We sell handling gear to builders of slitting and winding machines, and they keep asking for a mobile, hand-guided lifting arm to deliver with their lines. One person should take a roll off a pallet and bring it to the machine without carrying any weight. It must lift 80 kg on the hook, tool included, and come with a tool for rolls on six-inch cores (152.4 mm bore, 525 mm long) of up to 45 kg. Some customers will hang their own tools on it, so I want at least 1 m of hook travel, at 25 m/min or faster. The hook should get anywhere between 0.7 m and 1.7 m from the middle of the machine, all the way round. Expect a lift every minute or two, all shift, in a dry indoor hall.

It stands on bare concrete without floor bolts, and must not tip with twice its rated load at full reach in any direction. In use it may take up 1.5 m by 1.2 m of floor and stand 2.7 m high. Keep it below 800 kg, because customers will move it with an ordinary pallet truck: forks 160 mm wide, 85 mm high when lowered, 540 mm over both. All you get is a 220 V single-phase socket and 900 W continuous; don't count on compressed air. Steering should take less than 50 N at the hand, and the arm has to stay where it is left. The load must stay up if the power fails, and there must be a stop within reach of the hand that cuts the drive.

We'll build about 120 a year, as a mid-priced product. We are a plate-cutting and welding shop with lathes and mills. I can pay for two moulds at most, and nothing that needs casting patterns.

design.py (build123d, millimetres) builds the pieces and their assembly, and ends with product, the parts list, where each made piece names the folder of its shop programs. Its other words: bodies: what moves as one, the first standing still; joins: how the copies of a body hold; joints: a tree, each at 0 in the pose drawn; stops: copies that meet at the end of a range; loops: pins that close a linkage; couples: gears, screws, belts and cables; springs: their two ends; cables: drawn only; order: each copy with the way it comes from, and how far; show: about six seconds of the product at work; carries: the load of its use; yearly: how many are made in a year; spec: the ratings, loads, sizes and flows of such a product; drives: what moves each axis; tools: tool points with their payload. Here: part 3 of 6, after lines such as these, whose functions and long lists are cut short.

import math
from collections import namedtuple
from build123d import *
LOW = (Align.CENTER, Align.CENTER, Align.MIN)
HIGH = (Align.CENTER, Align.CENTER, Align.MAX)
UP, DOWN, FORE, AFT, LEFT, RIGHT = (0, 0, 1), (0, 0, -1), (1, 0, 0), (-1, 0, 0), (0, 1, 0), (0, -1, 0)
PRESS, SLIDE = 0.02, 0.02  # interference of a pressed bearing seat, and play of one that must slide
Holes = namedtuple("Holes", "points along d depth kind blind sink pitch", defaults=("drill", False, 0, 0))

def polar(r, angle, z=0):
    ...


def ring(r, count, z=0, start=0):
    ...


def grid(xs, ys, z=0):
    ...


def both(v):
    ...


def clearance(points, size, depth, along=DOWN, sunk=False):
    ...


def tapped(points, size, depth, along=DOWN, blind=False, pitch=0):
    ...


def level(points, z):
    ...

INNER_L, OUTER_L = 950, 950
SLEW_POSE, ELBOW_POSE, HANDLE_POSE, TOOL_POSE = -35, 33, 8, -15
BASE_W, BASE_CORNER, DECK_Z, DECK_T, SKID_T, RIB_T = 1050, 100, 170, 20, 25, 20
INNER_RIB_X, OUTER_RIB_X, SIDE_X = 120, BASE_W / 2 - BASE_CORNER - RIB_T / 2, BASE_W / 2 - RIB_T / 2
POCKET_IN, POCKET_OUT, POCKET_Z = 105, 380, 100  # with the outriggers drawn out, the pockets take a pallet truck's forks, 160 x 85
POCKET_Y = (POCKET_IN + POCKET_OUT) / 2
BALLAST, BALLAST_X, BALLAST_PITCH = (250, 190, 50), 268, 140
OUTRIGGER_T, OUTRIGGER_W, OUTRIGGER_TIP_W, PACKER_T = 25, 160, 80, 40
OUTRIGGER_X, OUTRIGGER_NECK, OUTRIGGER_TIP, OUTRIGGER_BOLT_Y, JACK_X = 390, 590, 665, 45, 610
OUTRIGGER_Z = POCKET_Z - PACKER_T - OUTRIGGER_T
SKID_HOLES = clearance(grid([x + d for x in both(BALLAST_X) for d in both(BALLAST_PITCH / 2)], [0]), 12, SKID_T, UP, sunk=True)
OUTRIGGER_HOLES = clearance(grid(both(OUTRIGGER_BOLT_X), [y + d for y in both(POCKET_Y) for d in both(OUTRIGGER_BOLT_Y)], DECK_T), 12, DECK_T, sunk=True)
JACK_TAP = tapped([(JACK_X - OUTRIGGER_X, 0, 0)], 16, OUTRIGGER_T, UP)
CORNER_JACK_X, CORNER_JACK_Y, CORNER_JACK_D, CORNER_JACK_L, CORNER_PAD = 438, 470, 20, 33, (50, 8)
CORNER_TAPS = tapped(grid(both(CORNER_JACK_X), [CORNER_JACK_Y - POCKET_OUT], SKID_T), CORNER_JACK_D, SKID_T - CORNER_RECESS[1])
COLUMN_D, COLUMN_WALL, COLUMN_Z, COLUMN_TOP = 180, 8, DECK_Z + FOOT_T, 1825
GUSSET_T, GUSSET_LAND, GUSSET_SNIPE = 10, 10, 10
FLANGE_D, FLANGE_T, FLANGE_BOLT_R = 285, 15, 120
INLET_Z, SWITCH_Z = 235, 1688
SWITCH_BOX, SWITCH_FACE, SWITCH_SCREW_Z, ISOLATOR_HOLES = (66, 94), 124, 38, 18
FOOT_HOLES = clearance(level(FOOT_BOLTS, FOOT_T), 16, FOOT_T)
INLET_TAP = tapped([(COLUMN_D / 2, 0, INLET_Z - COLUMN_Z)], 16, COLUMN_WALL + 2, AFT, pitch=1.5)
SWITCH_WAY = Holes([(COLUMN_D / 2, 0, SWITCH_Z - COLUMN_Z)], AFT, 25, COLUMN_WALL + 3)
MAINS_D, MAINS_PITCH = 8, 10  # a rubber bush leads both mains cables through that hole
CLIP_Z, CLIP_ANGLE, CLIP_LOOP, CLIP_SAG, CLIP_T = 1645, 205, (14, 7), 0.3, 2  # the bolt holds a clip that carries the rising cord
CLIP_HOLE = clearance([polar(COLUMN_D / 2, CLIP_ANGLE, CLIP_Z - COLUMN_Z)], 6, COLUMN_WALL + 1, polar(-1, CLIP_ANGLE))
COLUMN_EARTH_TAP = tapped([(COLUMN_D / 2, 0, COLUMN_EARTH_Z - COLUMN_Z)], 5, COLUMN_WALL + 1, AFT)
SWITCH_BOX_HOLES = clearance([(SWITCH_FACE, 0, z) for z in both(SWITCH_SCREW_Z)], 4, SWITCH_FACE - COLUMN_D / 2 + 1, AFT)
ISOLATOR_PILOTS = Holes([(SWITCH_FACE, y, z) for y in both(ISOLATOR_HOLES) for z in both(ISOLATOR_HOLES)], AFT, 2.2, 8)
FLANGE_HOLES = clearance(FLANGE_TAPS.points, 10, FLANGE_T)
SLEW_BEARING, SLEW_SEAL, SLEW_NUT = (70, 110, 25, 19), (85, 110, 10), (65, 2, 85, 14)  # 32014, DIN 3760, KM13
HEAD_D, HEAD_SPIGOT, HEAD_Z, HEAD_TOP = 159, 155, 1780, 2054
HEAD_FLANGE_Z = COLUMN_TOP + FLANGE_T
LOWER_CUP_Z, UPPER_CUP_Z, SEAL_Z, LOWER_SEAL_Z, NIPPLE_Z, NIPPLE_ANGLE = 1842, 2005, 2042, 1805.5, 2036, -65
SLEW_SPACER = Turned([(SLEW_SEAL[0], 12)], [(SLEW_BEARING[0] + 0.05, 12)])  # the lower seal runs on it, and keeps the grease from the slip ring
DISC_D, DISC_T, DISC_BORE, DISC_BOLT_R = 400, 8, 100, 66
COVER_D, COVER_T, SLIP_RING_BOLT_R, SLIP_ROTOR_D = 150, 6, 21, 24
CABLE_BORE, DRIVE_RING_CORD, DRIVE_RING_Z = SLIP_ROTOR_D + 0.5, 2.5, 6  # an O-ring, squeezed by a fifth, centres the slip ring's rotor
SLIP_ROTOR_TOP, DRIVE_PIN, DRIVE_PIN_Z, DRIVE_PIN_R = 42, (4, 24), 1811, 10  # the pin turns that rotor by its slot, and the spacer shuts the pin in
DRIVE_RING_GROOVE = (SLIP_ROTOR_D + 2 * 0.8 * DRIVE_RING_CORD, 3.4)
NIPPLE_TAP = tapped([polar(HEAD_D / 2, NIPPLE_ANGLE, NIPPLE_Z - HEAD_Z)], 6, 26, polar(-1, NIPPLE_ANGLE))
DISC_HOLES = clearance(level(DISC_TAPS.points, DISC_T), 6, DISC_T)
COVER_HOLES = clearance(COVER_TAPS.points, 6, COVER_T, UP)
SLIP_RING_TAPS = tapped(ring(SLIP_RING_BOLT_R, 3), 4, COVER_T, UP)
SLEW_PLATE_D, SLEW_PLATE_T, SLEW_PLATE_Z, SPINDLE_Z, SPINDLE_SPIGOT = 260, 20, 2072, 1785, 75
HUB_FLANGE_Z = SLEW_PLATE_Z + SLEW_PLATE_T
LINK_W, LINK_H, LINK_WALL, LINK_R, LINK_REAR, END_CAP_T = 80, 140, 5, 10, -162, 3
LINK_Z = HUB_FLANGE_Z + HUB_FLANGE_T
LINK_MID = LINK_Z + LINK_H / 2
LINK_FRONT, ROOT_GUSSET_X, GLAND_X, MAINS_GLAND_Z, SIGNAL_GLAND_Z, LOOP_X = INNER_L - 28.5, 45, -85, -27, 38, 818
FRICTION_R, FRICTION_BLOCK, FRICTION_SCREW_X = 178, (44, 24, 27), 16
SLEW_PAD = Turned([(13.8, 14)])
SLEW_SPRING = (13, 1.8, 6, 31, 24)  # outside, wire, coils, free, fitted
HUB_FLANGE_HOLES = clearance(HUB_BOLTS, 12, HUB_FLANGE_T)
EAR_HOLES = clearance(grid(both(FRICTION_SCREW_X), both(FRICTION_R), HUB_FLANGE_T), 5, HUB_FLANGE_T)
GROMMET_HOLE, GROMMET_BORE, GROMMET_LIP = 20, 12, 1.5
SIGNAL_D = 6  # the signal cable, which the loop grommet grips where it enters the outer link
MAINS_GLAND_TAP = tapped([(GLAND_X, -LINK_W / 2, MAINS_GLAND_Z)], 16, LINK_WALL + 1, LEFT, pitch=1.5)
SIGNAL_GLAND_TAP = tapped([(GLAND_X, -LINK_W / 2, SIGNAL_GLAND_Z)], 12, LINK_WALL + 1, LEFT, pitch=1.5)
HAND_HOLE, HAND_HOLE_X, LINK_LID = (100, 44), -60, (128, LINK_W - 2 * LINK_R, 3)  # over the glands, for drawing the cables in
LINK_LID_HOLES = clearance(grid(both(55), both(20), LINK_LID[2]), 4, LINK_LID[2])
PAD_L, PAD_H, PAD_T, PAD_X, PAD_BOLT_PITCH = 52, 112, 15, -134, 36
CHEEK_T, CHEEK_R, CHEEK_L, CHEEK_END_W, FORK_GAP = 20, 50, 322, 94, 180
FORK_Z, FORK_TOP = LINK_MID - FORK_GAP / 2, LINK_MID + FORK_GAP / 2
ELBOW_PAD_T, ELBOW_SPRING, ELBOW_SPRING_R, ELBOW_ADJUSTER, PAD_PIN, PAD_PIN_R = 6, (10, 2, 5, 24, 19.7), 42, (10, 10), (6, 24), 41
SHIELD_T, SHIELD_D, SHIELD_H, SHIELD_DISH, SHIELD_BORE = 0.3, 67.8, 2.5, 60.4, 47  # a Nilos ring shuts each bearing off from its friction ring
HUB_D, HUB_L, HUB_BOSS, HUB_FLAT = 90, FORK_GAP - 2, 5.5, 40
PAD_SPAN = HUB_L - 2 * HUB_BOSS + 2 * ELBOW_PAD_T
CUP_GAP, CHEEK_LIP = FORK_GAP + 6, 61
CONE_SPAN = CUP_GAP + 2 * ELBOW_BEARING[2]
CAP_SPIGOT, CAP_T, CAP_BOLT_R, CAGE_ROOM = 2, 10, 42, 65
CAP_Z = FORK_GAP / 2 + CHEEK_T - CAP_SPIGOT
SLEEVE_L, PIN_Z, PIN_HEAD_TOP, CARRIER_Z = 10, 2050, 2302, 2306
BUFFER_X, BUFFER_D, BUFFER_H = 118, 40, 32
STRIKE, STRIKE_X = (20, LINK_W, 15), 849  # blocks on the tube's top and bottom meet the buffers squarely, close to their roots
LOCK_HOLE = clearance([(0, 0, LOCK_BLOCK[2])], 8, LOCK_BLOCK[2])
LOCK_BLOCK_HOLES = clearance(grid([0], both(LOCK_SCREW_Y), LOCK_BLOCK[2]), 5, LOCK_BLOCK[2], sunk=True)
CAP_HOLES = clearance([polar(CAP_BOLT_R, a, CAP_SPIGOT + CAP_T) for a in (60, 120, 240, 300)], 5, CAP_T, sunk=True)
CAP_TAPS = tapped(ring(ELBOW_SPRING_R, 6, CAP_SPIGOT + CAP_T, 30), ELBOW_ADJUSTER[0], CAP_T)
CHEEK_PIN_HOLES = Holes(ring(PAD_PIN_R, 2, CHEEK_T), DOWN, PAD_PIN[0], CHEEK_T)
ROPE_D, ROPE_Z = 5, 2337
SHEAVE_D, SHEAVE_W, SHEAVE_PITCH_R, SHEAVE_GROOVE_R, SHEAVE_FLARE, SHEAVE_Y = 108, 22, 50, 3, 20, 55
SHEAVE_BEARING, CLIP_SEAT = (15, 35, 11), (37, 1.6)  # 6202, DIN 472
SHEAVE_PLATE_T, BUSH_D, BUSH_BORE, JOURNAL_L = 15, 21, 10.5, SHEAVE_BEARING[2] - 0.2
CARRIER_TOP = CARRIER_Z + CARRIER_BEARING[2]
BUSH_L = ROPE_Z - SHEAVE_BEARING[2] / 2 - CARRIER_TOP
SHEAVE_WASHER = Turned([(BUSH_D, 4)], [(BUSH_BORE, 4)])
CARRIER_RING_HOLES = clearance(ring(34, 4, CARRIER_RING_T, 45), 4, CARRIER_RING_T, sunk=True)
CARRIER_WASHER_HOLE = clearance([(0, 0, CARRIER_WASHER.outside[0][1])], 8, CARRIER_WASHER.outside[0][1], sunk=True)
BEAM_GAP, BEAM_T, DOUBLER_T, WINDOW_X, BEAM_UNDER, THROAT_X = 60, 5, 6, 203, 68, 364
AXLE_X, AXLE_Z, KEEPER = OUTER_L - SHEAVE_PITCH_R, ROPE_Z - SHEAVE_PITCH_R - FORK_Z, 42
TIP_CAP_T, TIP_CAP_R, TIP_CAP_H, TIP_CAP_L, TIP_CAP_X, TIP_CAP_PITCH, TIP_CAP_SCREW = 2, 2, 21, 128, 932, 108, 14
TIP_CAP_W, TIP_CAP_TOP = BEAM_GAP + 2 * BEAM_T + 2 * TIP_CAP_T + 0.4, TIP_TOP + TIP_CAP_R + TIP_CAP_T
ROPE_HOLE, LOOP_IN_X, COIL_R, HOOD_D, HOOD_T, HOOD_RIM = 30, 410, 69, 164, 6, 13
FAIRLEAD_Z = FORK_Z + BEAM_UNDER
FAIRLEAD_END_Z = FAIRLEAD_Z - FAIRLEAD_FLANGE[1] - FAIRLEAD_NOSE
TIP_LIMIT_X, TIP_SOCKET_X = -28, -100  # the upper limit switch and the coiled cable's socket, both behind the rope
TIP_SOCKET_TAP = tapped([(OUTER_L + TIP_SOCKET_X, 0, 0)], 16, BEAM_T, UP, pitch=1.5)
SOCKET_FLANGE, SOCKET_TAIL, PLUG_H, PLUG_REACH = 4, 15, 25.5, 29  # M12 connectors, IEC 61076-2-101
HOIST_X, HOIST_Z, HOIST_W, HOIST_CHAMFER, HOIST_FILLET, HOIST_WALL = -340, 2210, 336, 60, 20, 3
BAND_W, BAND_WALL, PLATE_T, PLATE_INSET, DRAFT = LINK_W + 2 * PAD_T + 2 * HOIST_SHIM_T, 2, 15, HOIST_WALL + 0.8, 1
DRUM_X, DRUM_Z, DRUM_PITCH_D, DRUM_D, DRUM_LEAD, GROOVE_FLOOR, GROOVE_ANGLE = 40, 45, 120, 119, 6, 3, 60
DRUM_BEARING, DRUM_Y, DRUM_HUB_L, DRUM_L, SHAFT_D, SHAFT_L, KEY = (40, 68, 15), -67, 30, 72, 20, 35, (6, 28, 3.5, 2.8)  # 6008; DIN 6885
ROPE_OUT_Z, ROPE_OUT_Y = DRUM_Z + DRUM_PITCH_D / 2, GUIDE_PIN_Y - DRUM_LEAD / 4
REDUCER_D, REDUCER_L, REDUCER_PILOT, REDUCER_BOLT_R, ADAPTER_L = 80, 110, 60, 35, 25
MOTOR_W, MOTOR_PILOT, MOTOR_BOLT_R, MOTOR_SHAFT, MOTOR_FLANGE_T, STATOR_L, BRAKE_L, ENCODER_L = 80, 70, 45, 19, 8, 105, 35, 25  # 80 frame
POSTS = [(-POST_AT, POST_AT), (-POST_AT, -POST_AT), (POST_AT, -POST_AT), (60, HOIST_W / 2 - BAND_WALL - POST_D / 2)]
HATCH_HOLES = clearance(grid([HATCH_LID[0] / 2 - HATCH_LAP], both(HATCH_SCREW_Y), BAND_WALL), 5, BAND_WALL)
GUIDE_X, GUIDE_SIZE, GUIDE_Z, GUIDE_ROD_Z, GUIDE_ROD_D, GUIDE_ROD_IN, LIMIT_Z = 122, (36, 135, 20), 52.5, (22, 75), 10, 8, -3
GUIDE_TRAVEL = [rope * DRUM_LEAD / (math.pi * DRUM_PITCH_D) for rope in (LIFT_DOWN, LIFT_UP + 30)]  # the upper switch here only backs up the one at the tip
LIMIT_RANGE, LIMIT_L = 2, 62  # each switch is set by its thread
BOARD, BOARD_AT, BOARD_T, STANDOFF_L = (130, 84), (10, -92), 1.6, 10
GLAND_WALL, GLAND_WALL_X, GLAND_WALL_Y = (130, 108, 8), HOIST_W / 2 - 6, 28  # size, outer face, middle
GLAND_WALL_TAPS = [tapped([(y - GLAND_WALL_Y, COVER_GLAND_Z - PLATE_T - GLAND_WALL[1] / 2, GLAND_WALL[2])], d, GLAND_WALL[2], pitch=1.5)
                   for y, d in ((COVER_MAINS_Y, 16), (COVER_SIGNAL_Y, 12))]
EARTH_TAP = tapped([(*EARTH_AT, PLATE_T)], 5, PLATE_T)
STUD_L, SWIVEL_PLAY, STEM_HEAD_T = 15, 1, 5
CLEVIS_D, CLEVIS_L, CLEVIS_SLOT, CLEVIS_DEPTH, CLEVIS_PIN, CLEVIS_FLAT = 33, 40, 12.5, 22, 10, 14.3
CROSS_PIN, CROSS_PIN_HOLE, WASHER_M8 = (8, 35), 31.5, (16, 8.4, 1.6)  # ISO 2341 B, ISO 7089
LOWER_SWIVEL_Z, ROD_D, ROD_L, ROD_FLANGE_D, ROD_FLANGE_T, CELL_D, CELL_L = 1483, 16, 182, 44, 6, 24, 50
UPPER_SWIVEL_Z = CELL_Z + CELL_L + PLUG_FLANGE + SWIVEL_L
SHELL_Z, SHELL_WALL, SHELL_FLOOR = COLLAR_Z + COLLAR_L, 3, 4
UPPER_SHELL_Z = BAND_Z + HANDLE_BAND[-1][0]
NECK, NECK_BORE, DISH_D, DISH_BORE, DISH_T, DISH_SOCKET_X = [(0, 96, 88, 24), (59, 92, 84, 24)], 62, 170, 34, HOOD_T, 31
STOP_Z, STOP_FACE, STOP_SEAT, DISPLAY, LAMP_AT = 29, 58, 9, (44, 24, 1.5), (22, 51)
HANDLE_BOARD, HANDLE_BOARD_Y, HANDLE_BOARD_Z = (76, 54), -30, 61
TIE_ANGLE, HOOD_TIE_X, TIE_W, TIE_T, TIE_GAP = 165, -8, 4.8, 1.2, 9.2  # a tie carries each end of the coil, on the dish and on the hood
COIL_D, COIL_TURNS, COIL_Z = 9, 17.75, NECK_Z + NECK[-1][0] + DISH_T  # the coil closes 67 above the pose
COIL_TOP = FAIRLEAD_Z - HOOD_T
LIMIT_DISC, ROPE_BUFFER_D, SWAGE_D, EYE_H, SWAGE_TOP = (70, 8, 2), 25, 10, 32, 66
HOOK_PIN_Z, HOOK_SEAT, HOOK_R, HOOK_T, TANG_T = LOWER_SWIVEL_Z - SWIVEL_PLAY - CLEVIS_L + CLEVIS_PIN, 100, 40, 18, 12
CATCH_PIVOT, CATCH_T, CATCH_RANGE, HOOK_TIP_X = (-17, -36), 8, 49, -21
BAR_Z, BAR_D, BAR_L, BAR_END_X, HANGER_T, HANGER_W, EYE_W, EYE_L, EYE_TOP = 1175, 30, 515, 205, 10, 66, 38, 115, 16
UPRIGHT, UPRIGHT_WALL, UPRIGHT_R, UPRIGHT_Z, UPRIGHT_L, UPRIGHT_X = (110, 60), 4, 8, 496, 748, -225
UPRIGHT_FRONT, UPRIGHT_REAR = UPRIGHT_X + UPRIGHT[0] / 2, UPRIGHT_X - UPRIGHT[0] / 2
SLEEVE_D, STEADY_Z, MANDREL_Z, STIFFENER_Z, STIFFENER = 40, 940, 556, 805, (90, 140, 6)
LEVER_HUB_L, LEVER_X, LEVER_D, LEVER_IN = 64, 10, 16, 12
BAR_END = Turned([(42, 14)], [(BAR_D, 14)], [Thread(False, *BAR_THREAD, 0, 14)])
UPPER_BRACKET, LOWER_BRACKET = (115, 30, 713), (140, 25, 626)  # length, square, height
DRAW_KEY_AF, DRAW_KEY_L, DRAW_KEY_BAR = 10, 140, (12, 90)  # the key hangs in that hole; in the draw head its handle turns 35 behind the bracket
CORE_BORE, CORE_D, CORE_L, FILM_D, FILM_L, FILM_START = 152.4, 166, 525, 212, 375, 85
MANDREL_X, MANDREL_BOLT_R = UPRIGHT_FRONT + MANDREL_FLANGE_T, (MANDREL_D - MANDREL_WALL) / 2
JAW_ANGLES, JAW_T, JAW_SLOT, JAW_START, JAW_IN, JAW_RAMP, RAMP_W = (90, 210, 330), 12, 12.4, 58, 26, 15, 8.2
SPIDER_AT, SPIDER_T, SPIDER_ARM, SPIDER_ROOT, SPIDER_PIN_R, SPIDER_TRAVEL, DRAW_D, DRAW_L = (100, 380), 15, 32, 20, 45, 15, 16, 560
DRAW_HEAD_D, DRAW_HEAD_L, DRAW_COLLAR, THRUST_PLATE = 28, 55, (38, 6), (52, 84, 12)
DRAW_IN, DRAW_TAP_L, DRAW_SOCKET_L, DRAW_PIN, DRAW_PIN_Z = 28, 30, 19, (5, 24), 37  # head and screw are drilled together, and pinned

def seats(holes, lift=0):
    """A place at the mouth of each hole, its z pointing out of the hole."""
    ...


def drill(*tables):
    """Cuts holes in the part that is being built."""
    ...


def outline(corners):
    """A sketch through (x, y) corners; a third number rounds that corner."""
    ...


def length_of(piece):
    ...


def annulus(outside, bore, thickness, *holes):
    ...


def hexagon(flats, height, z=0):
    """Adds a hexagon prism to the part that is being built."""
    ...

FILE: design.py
def raceway(bore, outside, z):
    return outside / 2 - (outside - bore) / 6 + z * math.tan(math.radians(14))


def taper_cup(bore, outside, width, cup):
    with BuildPart() as part:
        Cylinder(outside / 2, cup, align=LOW)
        Cone(raceway(bore, outside, 0), raceway(bore, outside, cup), cup, align=LOW, mode=Mode.SUBTRACT)
    return part.part

def taper_cone(bore, outside, width, cup):
    """The inner ring with its rollers drawn as one band."""
    small, large = bore / 2 + 0.15 * (outside - bore), bore / 2 + 0.28 * (outside - bore)
    rollers = [(raceway(bore, outside, z) - 0.04, z) for z in (2, cup)]
    with BuildPart() as part:
        revolve(Plane.XZ * outline([(bore / 2, 0), (small, 0), (small, 2), *rollers, (large, cup), (large, width), (bore / 2, width)]), Axis.Z)
    return part.part


def inner_ring(bore, outside, width):
    return annulus(bore + 0.32 * (outside - bore), bore, width)


def outer_ring(bore, outside, width):
    return annulus(outside, bore + 0.32 * (outside - bore) + 0.1, width)


def drum_balls(play=0):
    """The balls of the drum's bearing, drawn as one band; they locate its floating outer ring."""
    bore, outside, width = DRUM_BEARING
    with BuildPart() as part:
        with Locations((0, 0, width / 2)):
            Torus((bore + outside) / 4, 4 + play)
    return part.part


def make_drum_inner_ring():
    with BuildPart() as part:
        add(inner_ring(*DRUM_BEARING))
        add(drum_balls())
    return part.part


def make_drum_outer_ring():
    with BuildPart() as part:
        add(outer_ring(*DRUM_BEARING))
        add(drum_balls(SLIDE), mode=Mode.SUBTRACT)
    return part.part


def lip_seal(bore, outside, width):
    r, big = bore / 2, outside / 2
    with BuildPart() as part:
        revolve(Plane.XZ * outline([(r + 1.5, 0), (big, 0), (big, width), (big - 1.5, width), (big - 1.5, 2), (r + 2.5, 2), (r + 2.5, width - 0.5), (r + 1.2, width - 0.5), (r, 0.7 * width)]), Axis.Z)
    return part.part


def make_elbow_shield():
    """Its flange is clamped under the cup, its dish clears the cage, and its rim runs on the cone's face."""
    r, dish, rim, t = SHIELD_D / 2, SHIELD_DISH / 2, SHIELD_BORE / 2, SHIELD_T
    with BuildPart() as part:
        revolve(Plane.XZ * outline([(r, 0), (dish - t, 0), (dish - t, t - SHIELD_H), (rim + t, t - SHIELD_H), (rim + t, -0.05), (rim, -0.05),
                                    (rim, -SHIELD_H), (dish, -SHIELD_H), (dish, -t), (r, -t)]), Axis.Z)
    return part.part


def make_cross_pin():
    with BuildPart() as part:
        Cylinder(CROSS_PIN[0] / 2, CROSS_PIN[1], align=HIGH)
        chamfer(part.edges().group_by(Axis.Z)[0], 1)
        Cylinder(7, 3, align=LOW)
        drill(Holes([(CROSS_PIN[0] / 2, 0, -CROSS_PIN_HOLE)], AFT, 2, CROSS_PIN[0]))
    return part.part


def make_split_pin():
    """Its eye stands on the cross pin, and its two legs are bent back round it."""
    r, leg = CROSS_PIN[0] / 2, 0.75
    with BuildPart() as part:
        with BuildSketch(Plane.XZ):
            with Locations((0, -r)):
                Circle(r + leg)
                Circle(r, mode=Mode.SUBTRACT)
            with Locations((0, -r / 2)):
                Rectangle(4 * r, r, align=(Align.CENTER, Align.MIN), mode=Mode.SUBTRACT)
            with Locations((0, 0.6)):
                Rectangle(2 * leg, 2 * r + 1, align=(Align.CENTER, Align.MAX))
            with Locations((0, 1.8)):
                Circle(1.8)
                Circle(0.9, mode=Mode.SUBTRACT)
        extrude(amount=0.6, both=True)
    return part.part


CIRCLIP_T = 1.5  # ring thickness
CIRCLIP_LUG = 5.4  # height of the lugs, across the ring
CIRCLIP_B = 3.4  # ring's width opposite the gap
CIRCLIP_HOLE = 2.5  # plier holes
CIRCLIP_GROOVE = 37  # groove diameter
CIRCLIP_GAP = 6.8  # gap between the lugs, fitted


def make_circlip_ring():
    outer = CIRCLIP_GROOVE / 2  # it presses on the groove's floor
    reach, across = outer - CIRCLIP_LUG + CIRCLIP_HOLE, CIRCLIP_GAP / 2 + CIRCLIP_HOLE  # a plier hole from the middle of the ring, and of the gap
    turn = math.asin(across / reach)
    with BuildPart() as ring:
        with BuildSketch() as flat:
            Circle(outer + CIRCLIP_B)
            with Locations((0, -0.2 * CIRCLIP_B)):
                Circle(outer - 0.8 * CIRCLIP_B, mode=Mode.SUBTRACT)  # off centre: the ring thins towards its lugs
            with Locations(Location((0, 0, 0), (0, 0, math.degrees(turn)))):
                with Locations((-CIRCLIP_GAP / 4, -outer)):
                    Rectangle(2 * CIRCLIP_HOLE + CIRCLIP_GAP / 2, 2 * CIRCLIP_LUG)
            mirror(about=Plane.YZ)
            Circle(outer, mode=Mode.INTERSECT)
            Rectangle(CIRCLIP_GAP, 2 * outer, align=(Align.CENTER, Align.MAX), mode=Mode.SUBTRACT)
            fillet(flat.vertices(), 0.2 * CIRCLIP_B)
            with Locations(*[(side * across, -reach * math.cos(turn)) for side in (-1, 1)]):
                Circle(CIRCLIP_HOLE / 2, mode=Mode.SUBTRACT)  # for the pliers
        extrude(amount=CIRCLIP_T)
    return ring.part


def gland(d, bore):
    with BuildPart() as part:
        Cylinder(d / 2, 8, align=HIGH)
        hexagon(d + 3, 3.5)
        Cylinder(d / 2, 7, align=LOW)
        with Locations((0, 0, 5.5)):
            Cylinder(d / 2 + 2.4, d + 0.5 if d > 12 else 13.5, align=LOW)
        Cylinder(d / 2 - 0.4, 25 if d > 12 else 22, align=LOW)
        Cylinder(bore / 2, 60, mode=Mode.SUBTRACT)
    return part.part


def make_grommet(bore=GROMMET_BORE):
    with BuildPart() as part:
        with Locations((0, 0, -GROMMET_LIP)):
            Cylinder(GROMMET_HOLE / 2 + GROMMET_LIP, LINK_WALL + 2 * GROMMET_LIP, align=LOW)
        add(annulus(2 * GROMMET_HOLE, GROMMET_HOLE, LINK_WALL), mode=Mode.SUBTRACT)
        Cylinder(bore / 2, 4 * LINK_WALL, mode=Mode.SUBTRACT)
    return part.part


def make_loop_grommet():
    return make_grommet(SIGNAL_D)


def make_riser_bush():
    """Lies along z from the column's axis; its two bores grip the mains cables."""
    r = SWITCH_WAY.d / 2
    inside = math.sqrt((COLUMN_D / 2 - COLUMN_WALL) ** 2 - (r + GROMMET_LIP) ** 2)
    with BuildPart() as part:
        revolve(Plane.XZ * outline([(0, inside - 2), (r + GROMMET_LIP, inside - 2), (r + GROMMET_LIP, inside), (r, inside), (r, COLUMN_D / 2),
                                    (r + GROMMET_LIP, COLUMN_D / 2), (r + GROMMET_LIP, COLUMN_D / 2 + 2), (0, COLUMN_D / 2 + 2)]), Axis.Z)
        drill(Holes(grid([0], both(MAINS_PITCH / 2)), UP, MAINS_D, COLUMN_D))
    return part.part


def make_riser_clip():
    """Its tab lies on the column's hollow wall, and the cord runs along y."""
    with BuildPart() as part:
        with BuildSketch(Plane.XZ):
            Polygon((-7, CLIP_SAG), (7, CLIP_SAG), (13, 2), (10, 4.5), (7, CLIP_SAG + CLIP_T), (-7, CLIP_SAG + CLIP_T), align=None)
            with Locations(CLIP_LOOP):
                Circle(MAINS_D / 2 + 1.5)
                Circle(MAINS_D / 2, mode=Mode.SUBTRACT)
        extrude(amount=6, both=True)
        drill(clearance([(0, 0, 0)], 6, 2 * CLIP_T, UP))
    return part.part


def make_coil_socket():
    with BuildPart() as part:
        hexagon(19, SOCKET_FLANGE)
        Cylinder(TIP_SOCKET_TAP.d / 2, SOCKET_TAIL, align=HIGH)
        drill(Holes([(0, 0, SOCKET_FLANGE)], DOWN, 12, 9))
    return part.part


def make_coil_plug():
    """Stands on its socket's flange; the cable leaves along y."""
    with BuildPart() as part:
        Cylinder(10, PLUG_H + 10, align=LOW)
        fillet(part.edges().group_by(Axis.Z)[-1], 1)
        Cylinder(6, 8, align=HIGH)
        with BuildSketch(Plane.XZ):
            with Locations((0, PLUG_H)):
                Circle(8)
        extrude(amount=-PLUG_REACH)
    return part.part


def make_levelling_foot():
    with BuildPart() as part:
        revolve(Plane.XZ * outline([(0, 0), (40, 0), (40, 5), (14, 14), (8, 14), (8, OUTRIGGER_Z + OUTRIGGER_T - 1), (0, OUTRIGGER_Z + OUTRIGGER_T - 1)]), Axis.Z)
        hexagon(22, OUTRIGGER_Z - 22, 14)
    return part.part


def make_corner_jack():
    with BuildPart() as part:
        Cylinder(CORNER_PAD[0] / 2, CORNER_PAD[1], align=LOW)
        chamfer(part.edges().filter_by(GeomType.CIRCLE), 1)
        Cylinder(CORNER_JACK_D / 2, CORNER_JACK_L, align=LOW)
        with BuildSketch(Plane.XY.offset(CORNER_JACK_L)):
            RegularPolygon(5, 6, major_radius=False)
        extrude(amount=-10, mode=Mode.SUBTRACT)
    return part.part


def make_mains_plug():
    with BuildPart() as part:
        extrude(outline([(0, -7, 2), (45, -17, 4), (45, 17, 4), (0, 7, 2)]), 24, dir=UP)
        with Locations((45, 0, 17), (45, -7, 7), (45, 7, 7)):
            Box(18, 2, 6, align=(Align.MIN, Align.CENTER, Align.CENTER))
    return part.part


def make_isolator():
    with BuildPart() as part:
        with BuildSketch():
            RectangleRounded(48, 48, 5)
        extrude(amount=3)
        Cylinder(19, 16, align=HIGH)
        drill(Holes(grid(both(ISOLATOR_HOLES), both(ISOLATOR_HOLES), 3), DOWN, 3.2, 3), Holes([(0, 0, 3)], DOWN, 8.1, 10))
    return part.part


def make_isolator_knob():
    with BuildPart() as part:
        with Locations((0, 0, 3.2)):
            Cylinder(4, 10, align=HIGH)
            Cylinder(20, 6, align=LOW)
        with BuildSketch(Plane.XY.offset(9.2)):
            SlotOverall(40, 10)
        extrude(amount=12)
    return part.part


def make_grease_nipple():
    with BuildPart() as part:
        revolve(Plane.XZ * outline([(0, -5), (3, -5), (3, 3), (2.2, 3), (2.2, 6), (3.25, 7.5), (2, 10), (0, 10)]), Axis.Z)
        hexagon(7, 3)
    return part.part


def make_slip_ring_stator():
    with BuildPart() as part:
        Cylinder(SLIP_RING_BOLT_R + 6, 3, align=HIGH)
        Cylinder(15, 42, align=HIGH)
        Cylinder(SLIP_ROTOR_D / 2 + 0.1, 36, align=HIGH, mode=Mode.SUBTRACT)
        drill(clearance(level(SLIP_RING_TAPS.points, -3), 4, 3, UP))
    return part.part


def make_slip_ring_rotor():
    with BuildPart() as part:
        with Locations((0, 0, SLIP_ROTOR_TOP)):
            Cylinder(SLIP_ROTOR_D / 2, SLIP_ROTOR_TOP + 35.9, align=HIGH)
        with Locations((SLIP_ROTOR_D / 2, 0, SLIP_ROTOR_TOP)):
            Box(SLIP_ROTOR_D - 2 * DRIVE_PIN_R + 1, DRIVE_PIN[0] + 0.2, 9, align=HIGH, mode=Mode.SUBTRACT)  # slot for the drive pin
    return part.part


def make_drive_ring():
    with BuildPart() as part:
        Torus((SLIP_ROTOR_D + DRIVE_RING_CORD) / 2, DRIVE_RING_CORD / 2)
    return part.part


def make_cable_tie():
    with BuildPart() as part:
        with BuildSketch(Plane.YZ):
            with Locations((0, (DISH_T + TIE_GAP) / 2)):
                RectangleRounded(TIE_GAP + 2 * TIE_T, DISH_T + TIE_GAP + 2 * TIE_T, TIE_T)
                Rectangle(TIE_GAP, DISH_T + TIE_GAP, mode=Mode.SUBTRACT)
        extrude(amount=TIE_W / 2, both=True)
    return part.part


def make_buffer():
    with BuildPart() as part:
        Cylinder(BUFFER_D / 2, BUFFER_H, align=LOW)
        fillet(part.edges().group_by(Axis.Z)[-1], 2)
        Cylinder(5, 10, align=HIGH)
    return part.part


def make_reducer_housing():
    with BuildPart() as part:
        Cylinder(REDUCER_PILOT / 2 - 0.01, 3, align=LOW)
        Cylinder(REDUCER_D / 2, REDUCER_L, align=HIGH)
        with BuildSketch(Plane.XY.offset(-REDUCER_L)):
            RectangleRounded(MOTOR_W, MOTOR_W, 5)
        extrude(amount=ADAPTER_L)
        Cylinder(12.6, 2 * REDUCER_L, mode=Mode.SUBTRACT)
        with Locations((0, 0, -25)):
            Cylinder(25.1, REDUCER_L, align=HIGH, mode=Mode.SUBTRACT)
        drill(REDUCER_TAPS, MOTOR_TAPS, Holes([(0, 0, -REDUCER_L)], UP, MOTOR_PILOT + 0.04, 4))
    return part.part


REDUCER_TAPS = tapped(ring(REDUCER_BOLT_R, 4, 0, 45), 6, 12, blind=True)
MOTOR_TAPS = tapped(ring(MOTOR_BOLT_R, 4, -REDUCER_L, 45), 6, 14, UP, blind=True)
SHAFT_START = DRUM_Y + BAND_W / 2 + PLATE_T
SHAFT_TAP = tapped([(0, 0, SHAFT_START + SHAFT_L)], 6, 16, blind=True)  # centre hole DIN 332 DR M6
KEY_SEAT = Location(Plane((SHAFT_D / 2 - KEY[2], 0, SHAFT_START + SHAFT_L / 2), x_dir=UP, z_dir=FORE))
MOTOR_KEY_SEAT = Location(Plane((MOTOR_SHAFT / 2 - KEY[2], 0, SHAFT_L / 2 + 2), x_dir=UP, z_dir=FORE))


def make_key():
    with BuildPart() as part:
        with BuildSketch():
            SlotOverall(KEY[1], KEY[0])
        extrude(amount=KEY[0])
    return part.part


def make_reducer_output():
    with BuildPart() as part:
        revolve(Plane.XZ * outline([(0, -55), (25, -55), (25, -25.1), (12.5, -25.1), (12.5, SHAFT_START), (SHAFT_D / 2, SHAFT_START),
                                    (SHAFT_D / 2, SHAFT_START + SHAFT_L), (0, SHAFT_START + SHAFT_L)]), Axis.Z)
        with BuildSketch(Plane(KEY_SEAT)):
            SlotOverall(KEY[1], KEY[0])
        extrude(amount=KEY[0], mode=Mode.SUBTRACT)
        drill(SHAFT_TAP)
    return part.part


def make_reducer_input():
    with BuildPart() as part:
        with Locations((0, 0, -55.5)):
            Cylinder(25, 18, align=HIGH)
            Cylinder(17, REDUCER_L - 60, align=HIGH)
        drill(Holes([(0, 0, -REDUCER_L)], UP, MOTOR_SHAFT, SHAFT_L))
        with Locations((0, 0, -REDUCER_L)):
            Box(MOTOR_SHAFT / 2 + KEY[3], KEY[0], SHAFT_L, align=(Align.MIN, Align.CENTER, Align.MIN), mode=Mode.SUBTRACT)
    return part.part


def motor_section(z):
    """The motor's frame, with a channel down each corner for the flange screws."""
    with BuildSketch(Plane.XY.offset(z)) as sketch:
        Rectangle(MOTOR_W, MOTOR_W)
        with PolarLocations(MOTOR_BOLT_R + 8, 4, 45):
            Rectangle(28, 28, mode=Mode.SUBTRACT)
    return sketch.sketch


def make_motor_stator():
    with BuildPart() as part:
        Cylinder(MOTOR_PILOT / 2, 3, align=LOW)
        with BuildSketch():
            RectangleRounded(MOTOR_W, MOTOR_W, 5)
        extrude(amount=-MOTOR_FLANGE_T)
        extrude(motor_section(0), -STATOR_L)
        with Locations((0, -MOTOR_W / 2 - 6, -STATOR_L + 20)):
            Box(24, 14, 30)  # power and brake socket
        Cylinder(MOTOR_SHAFT / 2 + 0.1, 2 * STATOR_L, mode=Mode.SUBTRACT)
        with Locations((0, 0, -20)):
            Cylinder(20.5, STATOR_L - 20, align=HIGH, mode=Mode.SUBTRACT)
        drill(clearance(level(MOTOR_TAPS.points, 0), 6, MOTOR_FLANGE_T))
    return part.part


def make_motor_rotor():
    with BuildPart() as part:
        with Locations((0, 0, SHAFT_L)):
            Cylinder(MOTOR_SHAFT / 2, SHAFT_L + STATOR_L + BRAKE_L + 8, align=HIGH)
        with BuildSketch(Plane(MOTOR_KEY_SEAT)):
            SlotOverall(KEY[1], KEY[0])
        extrude(amount=KEY[0], mode=Mode.SUBTRACT)
        with Locations((0, 0, -21)):
            Cylinder(20, STATOR_L - 22, align=HIGH)
    return part.part


def make_motor_brake():
    with BuildPart() as part:
        extrude(motor_section(0), -BRAKE_L)
        Cylinder(MOTOR_SHAFT / 2 + 0.1, BRAKE_L, align=HIGH, mode=Mode.SUBTRACT)
    return part.part


def make_motor_encoder():
    with BuildPart() as part:
        Cylinder(33, ENCODER_L, align=HIGH)
        fillet(part.edges().group_by(Axis.Z)[0], 4)
        with Locations((0, -36, -ENCODER_L / 2)):
            Box(16, 16, 16)  # encoder socket
        Cylinder(MOTOR_SHAFT / 2 + 0.1, 9, align=HIGH, mode=Mode.SUBTRACT)
    return part.part


def switchgear(unit, terminals, fins=0):
    """A unit on a foot with two ears, a row of screw terminals in a step along its top, and fins down its back."""
    _, (length, width, height), pitch = unit
    with BuildPart() as part:
        Box(length, width, height, align=LOW)
        Box(pitch + 12, 16, 3, align=LOW)
        with Locations((0, width / 2, height)):
            Box(length, 22, 12, mode=Mode.SUBTRACT)
        with Locations((0, width / 2 - 5.5, height - 6)):
            with GridLocations((length - 4) / terminals, 0, terminals, 1):
                Cylinder(3, 3, align=LOW)
        if fins:
            with Locations((0, -width / 2, 8)):
                with GridLocations(length / fins, 0, fins, 1):
                    Box(length / fins / 2, width / 2, height, align=LOW, mode=Mode.SUBTRACT)
        drill(clearance(grid(both(pitch / 2), [0], 3), 4, 3))
    return part.part


def make_standoff():
    with BuildPart() as part:
        hexagon(5.5, STANDOFF_L)
        Cylinder(1.5, 6, align=HIGH)
        drill(Holes([(0, 0, STANDOFF_L)], DOWN, 3, 7))
    return part.part


THRUST_BORE = 15  # bore of the shaft washer
THRUST_OD = 28  # outside diameter of the housing washer
THRUST_H = 9  # height
THRUST_HB = 16  # bore of the housing washer, clear of the shaft
THRUST_R = 0.3  # smallest corner radius of the washers
THRUST_BALL = 4.762  # ball diameter
THRUST_N = 12  # balls


def thrust_helper(bore, outside):
    with BuildPart() as washer:
        Cylinder(outside / 2, (THRUST_H - 0.55 * THRUST_BALL) / 2, align=(Align.CENTER, Align.CENTER, Align.MIN))
        Cylinder(bore / 2, THRUST_H, mode=Mode.SUBTRACT)
        fillet(washer.edges().filter_by(GeomType.CIRCLE).group_by(Axis.Z)[0], THRUST_R)
        with Locations((0, 0, THRUST_H / 2 + 0.02 * THRUST_BALL - 0.02)):
            Torus((THRUST_BORE + THRUST_OD) / 4, 0.52 * THRUST_BALL, mode=Mode.SUBTRACT)  # the groove that the balls run in
    return washer.part


def make_thrust_housing_washer():
    return thrust_helper(THRUST_HB, THRUST_OD)


def make_thrust_balls():
    with BuildPart() as balls:
        Cylinder((THRUST_BORE + THRUST_OD) / 4 + 0.58 * THRUST_BALL, 0.35 * THRUST_BALL)  # the cage
        Cylinder((THRUST_BORE + THRUST_OD) / 4 - 0.58 * THRUST_BALL, THRUST_H, mode=Mode.SUBTRACT)
        with PolarLocations((THRUST_BORE + THRUST_OD) / 4, THRUST_N):
            Sphere(THRUST_BALL / 2)
    return Pos(0, 0, THRUST_H / 2) * balls.part


def make_thrust_shaft_washer():
    return Location((0, 0, THRUST_H), (180, 0, 0)) * thrust_helper(THRUST_BORE, THRUST_OD - 0.2)


def make_tension_cell():
    with BuildPart() as part:
        Cylinder(CELL_D / 2, CELL_L, align=LOW)
        Cylinder(6, CELL_L + STUD_L, align=LOW)
        drill(Holes([(0, 0, 0)], UP, 12, STUD_L + 3))
    return part.part


def make_rope_eye():
    with BuildPart() as part:
        with BuildSketch(Plane.XZ):
            SlotOverall(EYE_H, 20, rotation=90)
            with Locations((0, -6)):
                Circle(4.1, mode=Mode.SUBTRACT)
        extrude(amount=TANG_T / 2, both=True)
        with Locations((0, 0, 10)):
            Cylinder(SWAGE_D / 2, SWAGE_TOP - 10, align=LOW)  # swaged on the rope
    return part.part


def make_stop_body():
    with BuildPart() as part:
        Cylinder(10, 5, align=LOW)
        Cylinder(8, 30, align=HIGH)
        drill(Holes([(0, 0, 5)], DOWN, 9.1, 16))
    return part.part


def make_stop_head():
    with BuildPart() as part:
        revolve(Plane.XZ * outline([(0, -7), (4.5, -7), (4.5, 9), (13, 9), (13, 19, 4), (0, 20)]), Axis.Z)
    return part.part


def make_lamp():
    with BuildPart() as part:
        revolve(Plane.XZ * outline([(0, 0), (1.9, 0), (1.9, 1), (1.5, 1), (1.5, 5.2, 1.3), (0, 5.2)]), Axis.Z)
        with Locations(*grid(both(1.25), [0])):
            Box(0.5, 0.5, 4, align=HIGH)
    return part.part


def make_coiled_cable():
    rise = COIL_TOP - COIL_Z - COIL_D
    with BuildPart() as part:
        with BuildLine():
            path = Helix(rise / COIL_TURNS, rise, COIL_R, center=(0, 0, COIL_D / 2))
        with BuildSketch(Plane(path @ 0, z_dir=path % 0)):
            Circle(COIL_D / 2)
        sweep(is_frenet=True)
    return part.part


def make_hook():
    """From its pin downward; the throat opens to -x, and the catch swings in a slot over it."""
    seat, back, (x, z) = -HOOK_SEAT, -HOOK_SEAT - 24, CATCH_PIVOT
    body = [(-15, -12), (-27, -43, 4), (4, -46, 8), (19, -66, 22), (19, seat, 13), (HOOK_TIP_X, seat, 13), (HOOK_TIP_X, -70, 4), (-HOOK_R, -68, 4),
            (-HOOK_R, back, 38), (HOOK_R, back, 38), (HOOK_R, -62, 50), (15, -12)]
    with BuildPart() as part:
        extrude(Plane.XZ * outline(body), HOOK_T / 2, both=True)
        fillet([e for face in part.faces().filter_by(Plane.XZ) for e in face.edges() if e.center().Z < -12.1], 3.5)
        with BuildSketch(Plane.XZ):
            with Locations((0, -10)):
                SlotOverall(42, 22, rotation=90)
            Circle(4.1, mode=Mode.SUBTRACT)
        extrude(amount=TANG_T / 2, both=True)
        extrude(Plane.XZ * outline([(x - 14, z + 6), (x + 6, z + 6), (x + 20, z - 16), (x - 14, z - 16)]), CATCH_T / 2 + 0.2, both=True, mode=Mode.SUBTRACT)
        drill(Holes([(x, -HOOK_T / 2, z)], LEFT, 4.1, HOOK_T))
    return part.part


def make_hook_catch():
    """Swings in on its rivet; the spring inside it shuts it against the back of the hook's tip."""
    x, z = CATCH_PIVOT
    with BuildPart() as part:
        with BuildSketch(Plane.XZ):
            add(outline([(x - 5, z), (-31, -64, 2), (HOOK_TIP_X, -67), (HOOK_TIP_X, -78, 1), (HOOK_TIP_X + 6, -78, 3), (x + 4.5, z)]))
            with Locations(CATCH_PIVOT):
                Circle(5.2)
        extrude(amount=CATCH_T / 2, both=True)
        with BuildSketch(Plane.XZ):
            with Locations(CATCH_PIVOT):
                Circle(2)
        extrude(amount=HOOK_T / 2, both=True)
    return part.part


def make_insert():
    with BuildPart() as part:
        Cylinder(2.5, 8, align=HIGH)
        Cylinder(2, 8, align=HIGH, mode=Mode.SUBTRACT)
    return part.part


def make_draw_screw():
    with BuildPart() as part:
        Cylinder(DRAW_D / 2, DRAW_L, align=HIGH)
        drill(Holes([(0, DRAW_D / 2, DRAW_PIN_Z - DRAW_HEAD_L + DRAW_IN - DRAW_L)], RIGHT, DRAW_PIN[0], DRAW_D))
    return part.part


def make_draw_key():
    """Its handle lies on z = 0."""
    d, length = DRAW_KEY_BAR
    with BuildPart() as part:
        hexagon(DRAW_KEY_AF, DRAW_KEY_L + d / 2, -DRAW_KEY_L)
        with Locations((0, 0, d / 2)):
            Cylinder(d / 2, length, rotation=(90, 0, 0))
    return part.part


def make_roll_film():
    with BuildPart() as part:
        Cylinder(FILM_D / 2, FILM_L, align=LOW)
        fillet(part.edges().filter_by(GeomType.CIRCLE), 14)
        Cylinder(CORE_D / 2, FILM_L, align=LOW, mode=Mode.SUBTRACT)
    return part.part


# ================================================================ where each copy lies
FLIP = Rot(180, 0, 0)
ALONG = Rot(90, 0, 0)  # a flat piece stood up along x, its thickness toward -y
ACROSS = Location(Plane.YZ)  # a flat piece stood up across x, or a turned one laid along it
WORLD = Pos(0, 0, 0)
ARM = Rot(0, 0, SLEW_POSE)
ELBOW = ARM * Pos(INNER_L, 0, 0)
BEAM = ELBOW * Rot(0, 0, ELBOW_POSE)
TIP = BEAM * Pos(OUTER_L, 0, 0)
HANDLE = TIP * Rot(0, 0, HANDLE_POSE)
TOOL = TIP * Rot(0, 0, TOOL_POSE - SLEW_POSE - ELBOW_POSE)
HOIST = ARM * Pos(HOIST_X, 0, HOIST_Z)
MOTOR_PLATE, BEARING_PLATE = HOIST * Pos(0, -BAND_W / 2, 0) * ALONG, HOIST * Pos(0, BAND_W / 2 + PLATE_T, 0) * ALONG
CONTROL_COVER = HOIST * Pos(0, BAND_W / 2, 0) * Rot(-90, 0, 0)
DRUM_AXIS = HOIST * Pos(DRUM_X, 0, DRUM_Z) * Rot(-90, 0, 0)
REDUCER = DRUM_AXIS * Pos(0, 0, -BAND_W / 2 - PLATE_T)
MOTOR = REDUCER * Pos(0, 0, -REDUCER_L)
GUIDE = HOIST * Pos(GUIDE_X, ROPE_OUT_Y + GUIDE_SIZE[2] / 2, GUIDE_Z) * ALONG
OUTLET = HOIST * Pos(HOIST_W / 2, 0, ROPE_OUT_Z) * ACROSS
CONTROLLER = BEARING_PLATE * Pos(*BOARD_AT, -STANDOFF_L) * FLIP
SWITCH = Pos(SWITCH_FACE, 0, SWITCH_Z) * ACROSS
MANDREL = TOOL * Pos(MANDREL_X, 0, MANDREL_Z) * ACROSS
HOOK = TOOL * Pos(0, 0, HOOK_PIN_Z)
STOP = HANDLE * Pos(0, -STOP_FACE, UPPER_SHELL_Z + STOP_Z) * ALONG
HANDLE_BOARD_PLACE = HANDLE * Pos(0, HANDLE_BOARD_Y, SHELL_Z + HANDLE_BOARD_Z) * ALONG
OUTRIGGERS = [Rot(0, 0, a) * Pos(OUTRIGGER_X, y, OUTRIGGER_Z) for a in (0, 180) for y in both(POCKET_Y)]
DIAGONALS = [Rot(0, 0, 45 + 90 * k) for k in range(4)]
FORK_SIDES = [BEAM * Pos(0, 0, LINK_MID) * side for side in (FLIP, WORLD)]  # lower, upper; z points outward
SWIVELS = [HANDLE * Pos(0, 0, LOWER_SWIVEL_Z), HANDLE * Pos(0, 0, UPPER_SWIVEL_Z) * FLIP]  # z points into the handle
CLEVISES = [place * Pos(0, 0, -SWIVEL_PLAY - CLEVIS_L) for place in (TOOL * Pos(0, 0, LOWER_SWIVEL_Z), SWIVELS[1])]
CARRIER = ELBOW * Rot(0, 0, ELBOW_POSE / 2)
SHEAVES = [CARRIER * Pos(0, y, ROPE_Z) for y in both(SHEAVE_Y)] + [BEAM * Pos(AXLE_X, 0, FORK_Z + AXLE_Z) * ALONG]
BEAM_SIDES = [BEAM * Pos(0, y, FORK_Z) * ALONG for y in (-BEAM_GAP / 2, BEAM_GAP / 2 + BEAM_T)]
TIP_CAP = BEAM * Pos(TIP_CAP_X, 0, FORK_Z + TIP_CAP_TOP) * FLIP
LOCK = ELBOW * Location(Plane((HUB_FLAT, 0, LINK_MID), x_dir=DOWN, z_dir=FORE))
SPIDERS = [MANDREL * Pos(0, 0, x - SPIDER_T / 2) for x in SPIDER_AT]
JAWS = [MANDREL * Location(Plane((0, 0, 0), x_dir=UP, z_dir=polar(1, a + 90))) for a in JAW_ANGLES]  # y points outward
BRACKETS = [TOOL * Pos(UPRIGHT_REAR, 0, z) * Rot(0, 0, 180) for _, _, z in (UPPER_BRACKET, LOWER_BRACKET)]
DRAW = TOOL * Pos(UPRIGHT_REAR - DRAW_HEAD_L, 0, MANDREL_Z) * ACROSS
THRUST = TOOL * Pos(UPRIGHT_REAR, 0, MANDREL_Z) * ACROSS * Rot(0, 180, 0)
BAR_END_PLACE = TOOL * Pos(BAR_END_X - length_of(BAR_END), 0, BAR_Z) * ACROSS
LEVER_HUB_PLACE = TOOL * Pos(UPRIGHT_REAR - LEVER_HUB_L, 0, BAR_Z) * ACROSS
UPRIGHT_PLACE = TOOL * Pos(UPRIGHT_X, 0, UPRIGHT_Z)
GLAND_WALL_PLACE = MOTOR_PLATE * Pos(GLAND_WALL_X - GLAND_WALL[2], GLAND_WALL_Y, PLATE_T + GLAND_WALL[1] / 2) * ACROSS
COVER_GLANDS = [GLAND_WALL_PLACE * seats(holes)[0] for holes in GLAND_WALL_TAPS]
HATCH_PLACE = HOIST * Pos(POSTS[3][0] - HATCH_HOLES.points[0][0], 0, HOIST_W / 2)
LIMITS = [HOIST * Pos(GUIDE_X, ROPE_OUT_Y + side * (GUIDE_SIZE[2] / 2 + travel + LIMIT_RANGE), LIMIT_Z) * Rot(-90 * side, 0, 0)
          for side, travel in zip((-1, 1), GUIDE_TRAVEL)]  # lower, upper
PLUG_AT = Pos(60, 440, DECK_Z) * Rot(0, 0, 175)
LINK = ARM * Pos(0, 0, LINK_MID)
LINK_LID_PLACE = LINK * Pos(HAND_HOLE_X, 0, LINK_H / 2)
SKIDS = [Rot(0, 0, a) * Pos(0, POCKET_OUT, 0) for a in (0, 180)]
CLIP = Location(Plane(polar(COLUMN_D / 2 - COLUMN_WALL, CLIP_ANGLE, CLIP_Z), x_dir=polar(1, CLIP_ANGLE - 90), z_dir=polar(-1, CLIP_ANGLE)))
TIP_LIMIT = TIP * Pos(TIP_LIMIT_X, 0, FAIRLEAD_END_Z + LIMIT_RANGE / 2)
COIL_SOCKETS = [TIP * Pos(TIP_SOCKET_X, 0, FAIRLEAD_Z) * Rot(0, 180, 0), HANDLE * Pos(DISH_SOCKET_X, 0, COIL_Z)]
CROSS_PINS = [place * Pos(0, -CLEVIS_FLAT, CLEVIS_PIN) * ALONG for place in CLEVISES]


def on(place, holes, lift=0):
    return [place * seat for seat in seats(holes, lift)]


def up(places, z):
    return [place * Pos(0, 0, z) for place in places]


EARTH_STUDS = on(MOTOR_PLATE, EARTH_TAP) + on(Pos(0, 0, COLUMN_Z), COLUMN_EARTH_TAP)
PLACES = {
    # base
    "Deck": [Pos(0, 0, DECK_Z - DECK_T)],
    "Outer skid": SKIDS,
    "Corner jack": [seat for place in SKIDS for seat in on(place, CORNER_TAPS, -SKID_T)],
    "Middle skid": [WORLD],
    "Inner rib": [Pos(x - RIB_T / 2, 0, SKID_T) * ACROSS for x in both(INNER_RIB_X)],
    "Outer rib": [Pos(x - RIB_T / 2, 0, SKID_T) * ACROSS for x in both(OUTER_RIB_X)],
    "Base side": [Pos(x - RIB_T / 2, 0, SKID_T) * ACROSS for x in both(SIDE_X)],
    "Ballast": [Pos(x, 0, SKID_T) for x in both(BALLAST_X)],
    "Ballast screw": seats(SKID_HOLES),
    "Outrigger": OUTRIGGERS,
    "Outrigger packer": up(OUTRIGGERS, OUTRIGGER_T),
    "Outrigger screw": on(Pos(0, 0, DECK_Z - DECK_T), OUTRIGGER_HOLES),
    "Levelling foot": [place * Pos(JACK_X - OUTRIGGER_X, 0, -OUTRIGGER_Z) for place in OUTRIGGERS],
    "Foot nut": [seat for place in OUTRIGGERS for seat in on(place, JACK_TAP)],
    # column
    "Foot plate": [Pos(0, 0, DECK_Z)],
    "Column tube": [Pos(0, 0, COLUMN_Z)],
    "Foot gusset": [turn * Pos(COLUMN_D / 2, GUSSET_T / 2, COLUMN_Z) * ALONG for turn in DIAGONALS],
    "Column flange": [Pos(0, 0, COLUMN_TOP)],
    "Flange gusset": [turn * Pos(COLUMN_D / 2, -GUSSET_T / 2, COLUMN_TOP) * Rot(-90, 0, 0) for turn in DIAGONALS],
    "Foot bolt": on(Pos(0, 0, DECK_Z), FOOT_HOLES),
    "Riser bush": [Pos(0, 0, SWITCH_Z) * ACROSS],
    "Riser clip": [CLIP],
    "Clip bolt": on(Pos(0, 0, COLUMN_Z), CLIP_HOLE),
    "Clip nut": up([CLIP], CLIP_SAG + CLIP_T),
    "Switch box": [Pos(0, 0, SWITCH_Z)],
    "Switch box screw": on(Pos(0, 0, SWITCH_Z), SWITCH_BOX_HOLES),
    "Isolator": [SWITCH],
    "Isolator knob": [SWITCH * Rot(0, 0, 90)],
    "Isolator screw": on(Pos(0, 0, SWITCH_Z), ISOLATOR_PILOTS, 3),
    "Mains plug": [PLUG_AT],
    "Mains gland": on(Pos(0, 0, COLUMN_Z), INLET_TAP) + on(LINK, MAINS_GLAND_TAP) + COVER_GLANDS[:1],
    "Signal gland": on(LINK, SIGNAL_GLAND_TAP) + COVER_GLANDS[1:],
    # slew head
    "Head housing": [Pos(0, 0, HEAD_Z)],
    "Head flange": [Pos(0, 0, HEAD_FLANGE_Z)],

    "Head gusset": [turn * Pos(HEAD_D / 2, GUSSET_T / 2, HEAD_FLANGE_Z + FLANGE_T) * ALONG for turn in DIAGONALS],
    "Head bolt": on(Pos(0, 0, HEAD_FLANGE_Z), FLANGE_HOLES),
    "Slew cup": [Pos(0, 0, UPPER_CUP_Z), Pos(0, 0, LOWER_CUP_Z) * FLIP],
    "Slew cone": [Pos(0, 0, UPPER_CUP_Z), Pos(0, 0, LOWER_CUP_Z) * FLIP],
    "Slew seal": [Pos(0, 0, SEAL_Z + SLEW_SEAL[2]) * FLIP, Pos(0, 0, LOWER_SEAL_Z)],
    "Slew spacer": [Pos(0, 0, LOWER_CUP_Z - SLEW_BEARING[2]) * FLIP],
    "Slew nut": [Pos(0, 0, LOWER_CUP_Z - SLEW_BEARING[2] - length_of(SLEW_SPACER)) * FLIP],
    "Grease nipple": on(Pos(0, 0, HEAD_Z), NIPPLE_TAP),
    "Brake disc": [Pos(0, 0, HEAD_TOP)],
    "Disc screw": on(Pos(0, 0, HEAD_TOP), DISC_HOLES),
    "Head cover": [Pos(0, 0, HEAD_Z - COVER_T)],
    "Head cover screw": on(Pos(0, 0, HEAD_Z - COVER_T), COVER_HOLES),
    "Slip ring stator": [Pos(0, 0, HEAD_Z - COVER_T)],
    "Slip ring rotor": [ARM * Pos(0, 0, HEAD_Z - COVER_T)],
    "Drive pin": [ARM * Pos(DRIVE_PIN_R, 0, DRIVE_PIN_Z) * ACROSS],
    "Drive ring": [ARM * Pos(0, 0, SPINDLE_Z + DRIVE_RING_Z + DRIVE_RING_GROOVE[1] / 2)],
    "Slip ring screw": on(Pos(0, 0, HEAD_Z - COVER_T), SLIP_RING_TAPS, 3),
    "Spindle": [ARM * Pos(0, 0, SPINDLE_Z)],
    "Slew plate": [ARM * Pos(0, 0, SLEW_PLATE_Z)],
    # inner link
    "Hub flange": [ARM * Pos(0, 0, HUB_FLANGE_Z)],
    "Hub bolt": on(ARM * Pos(0, 0, HUB_FLANGE_Z), HUB_FLANGE_HOLES),
    "Inner tube": [LINK],
    "Link lid": [LINK_LID_PLACE],
    "Link lid screw": on(LINK_LID_PLACE, LINK_LID_HOLES),
    "Strike block": [LINK * side * Pos(STRIKE_X, 0, LINK_H / 2) for side in (FLIP, WORLD)],
    "End cap": [ARM * Pos(LINK_REAR - END_CAP_T, 0, LINK_MID) * ACROSS],
    "Grommet": [ARM * Pos(x, 0, LINK_Z) for x in (0, LOOP_X)],
    "Root gusset": [ARM * Rot(0, 0, a) * Pos(x - GUSSET_T / 2, LINK_W / 2, LINK_Z) * ACROSS for a in (0, 180) for x in both(ROOT_GUSSET_X)],
    "Hoist pad": [ARM * Pos(PAD_X, y, LINK_MID) * Rot(a, 0, 0) for y, a in zip(both(LINK_W / 2), (90, -90))],
    "Friction block": [ARM * Pos(0, y, HUB_FLANGE_Z - FRICTION_BLOCK[2]) for y in both(FRICTION_R)],
    "Friction block screw": on(ARM * Pos(0, 0, HUB_FLANGE_Z), EAR_HOLES),
    "Slew pad": [ARM * Pos(0, y, HEAD_TOP + DISC_T) for y in both(FRICTION_R)],
    "Slew spring": [ARM * Pos(0, y, HEAD_TOP + DISC_T + length_of(SLEW_PAD)) for y in both(FRICTION_R)],
    "Friction adjuster": [ARM * Pos(0, y, HEAD_TOP + DISC_T + length_of(SLEW_PAD) + SLEW_SPRING[4] + 25) for y in both(FRICTION_R)],
    # elbow
    "Elbow hub": [ELBOW * Pos(0, 0, LINK_MID - HUB_L / 2)],
    "Lock block": [LOCK],
    "Lock block screw": on(LOCK, LOCK_BLOCK_HOLES),
    "Pin lock screw": on(LOCK, LOCK_HOLE),
    "Elbow pin": [ELBOW * Pos(0, 0, PIN_Z)],
    "Elbow cup": up(FORK_SIDES, CUP_GAP / 2),
    "Elbow cone": up(FORK_SIDES, CUP_GAP / 2),
    "Elbow cap": up(FORK_SIDES, CAP_Z),
    "Elbow shim": up(FORK_SIDES, HUB_L / 2),
    "Elbow seal": [side * Pos(0, 0, CAP_Z + CAP_SPIGOT + CAP_T) * FLIP for side in FORK_SIDES],
    "Elbow cap screw": [seat for place in up(FORK_SIDES, CAP_Z) for seat in on(place, CAP_HOLES)],
    "Elbow shield": up(FORK_SIDES, CUP_GAP / 2),
    "Elbow pad": up(FORK_SIDES, PAD_SPAN / 2 - ELBOW_PAD_T),
    "Pad pin": [side * Pos(x, y, FORK_GAP / 2 + CHEEK_T - PAD_PIN[1]) for side in FORK_SIDES for x, y, _ in CHEEK_PIN_HOLES.points],
    "Elbow spring": [side * Pos(x, y, PAD_SPAN / 2) for side in FORK_SIDES for x, y, _ in CAP_TAPS.points],
    "Elbow adjuster": [side * Pos(x, y, PAD_SPAN / 2 + ELBOW_SPRING[4] + ELBOW_ADJUSTER[1]) for side in FORK_SIDES for x, y, _ in CAP_TAPS.points],
    "Elbow sleeve": up(FORK_SIDES[:1], CONE_SPAN / 2),
    "Elbow nut": up(FORK_SIDES[:1], CONE_SPAN / 2 + SLEEVE_L),
    "Sheave plate": up([CARRIER], CARRIER_TOP - SHEAVE_PLATE_T),
    "Carrier ring": up([CARRIER], CARRIER_TOP),
    "Carrier ring screw": on(CARRIER * Pos(0, 0, CARRIER_TOP), CARRIER_RING_HOLES),
    "Carrier outer ring": up([CARRIER], CARRIER_Z),
    "Carrier inner ring": up([ELBOW], CARRIER_Z),
    "Carrier washer": up([ELBOW], CARRIER_TOP),
    "Carrier screw": on(ELBOW * Pos(0, 0, CARRIER_TOP), CARRIER_WASHER_HOLE),
    "Sheave": up(SHEAVES, -SHEAVE_W / 2),
    "Sheave outer ring": up(SHEAVES, -SHEAVE_BEARING[2] / 2),
    "Sheave inner ring": up(SHEAVES, -SHEAVE_BEARING[2] / 2),
    "Sheave circlip": up(SHEAVES, SHEAVE_BEARING[2] / 2),
    "Sheave bush": up(SHEAVES[:2], -SHEAVE_BEARING[2] / 2 - BUSH_L),
    "Sheave washer": up(SHEAVES[:2], SHEAVE_BEARING[2] / 2),
    "Sheave screw": up(SHEAVES[:2], SHEAVE_BEARING[2] / 2 + length_of(SHEAVE_WASHER)),
    # outer link
    "Cheek": up(FORK_SIDES, FORK_GAP / 2),
    "Buffer": [side * Pos(BUFFER_X, 0, FORK_GAP / 2) * FLIP for side in FORK_SIDES],
    "Beam side": BEAM_SIDES,
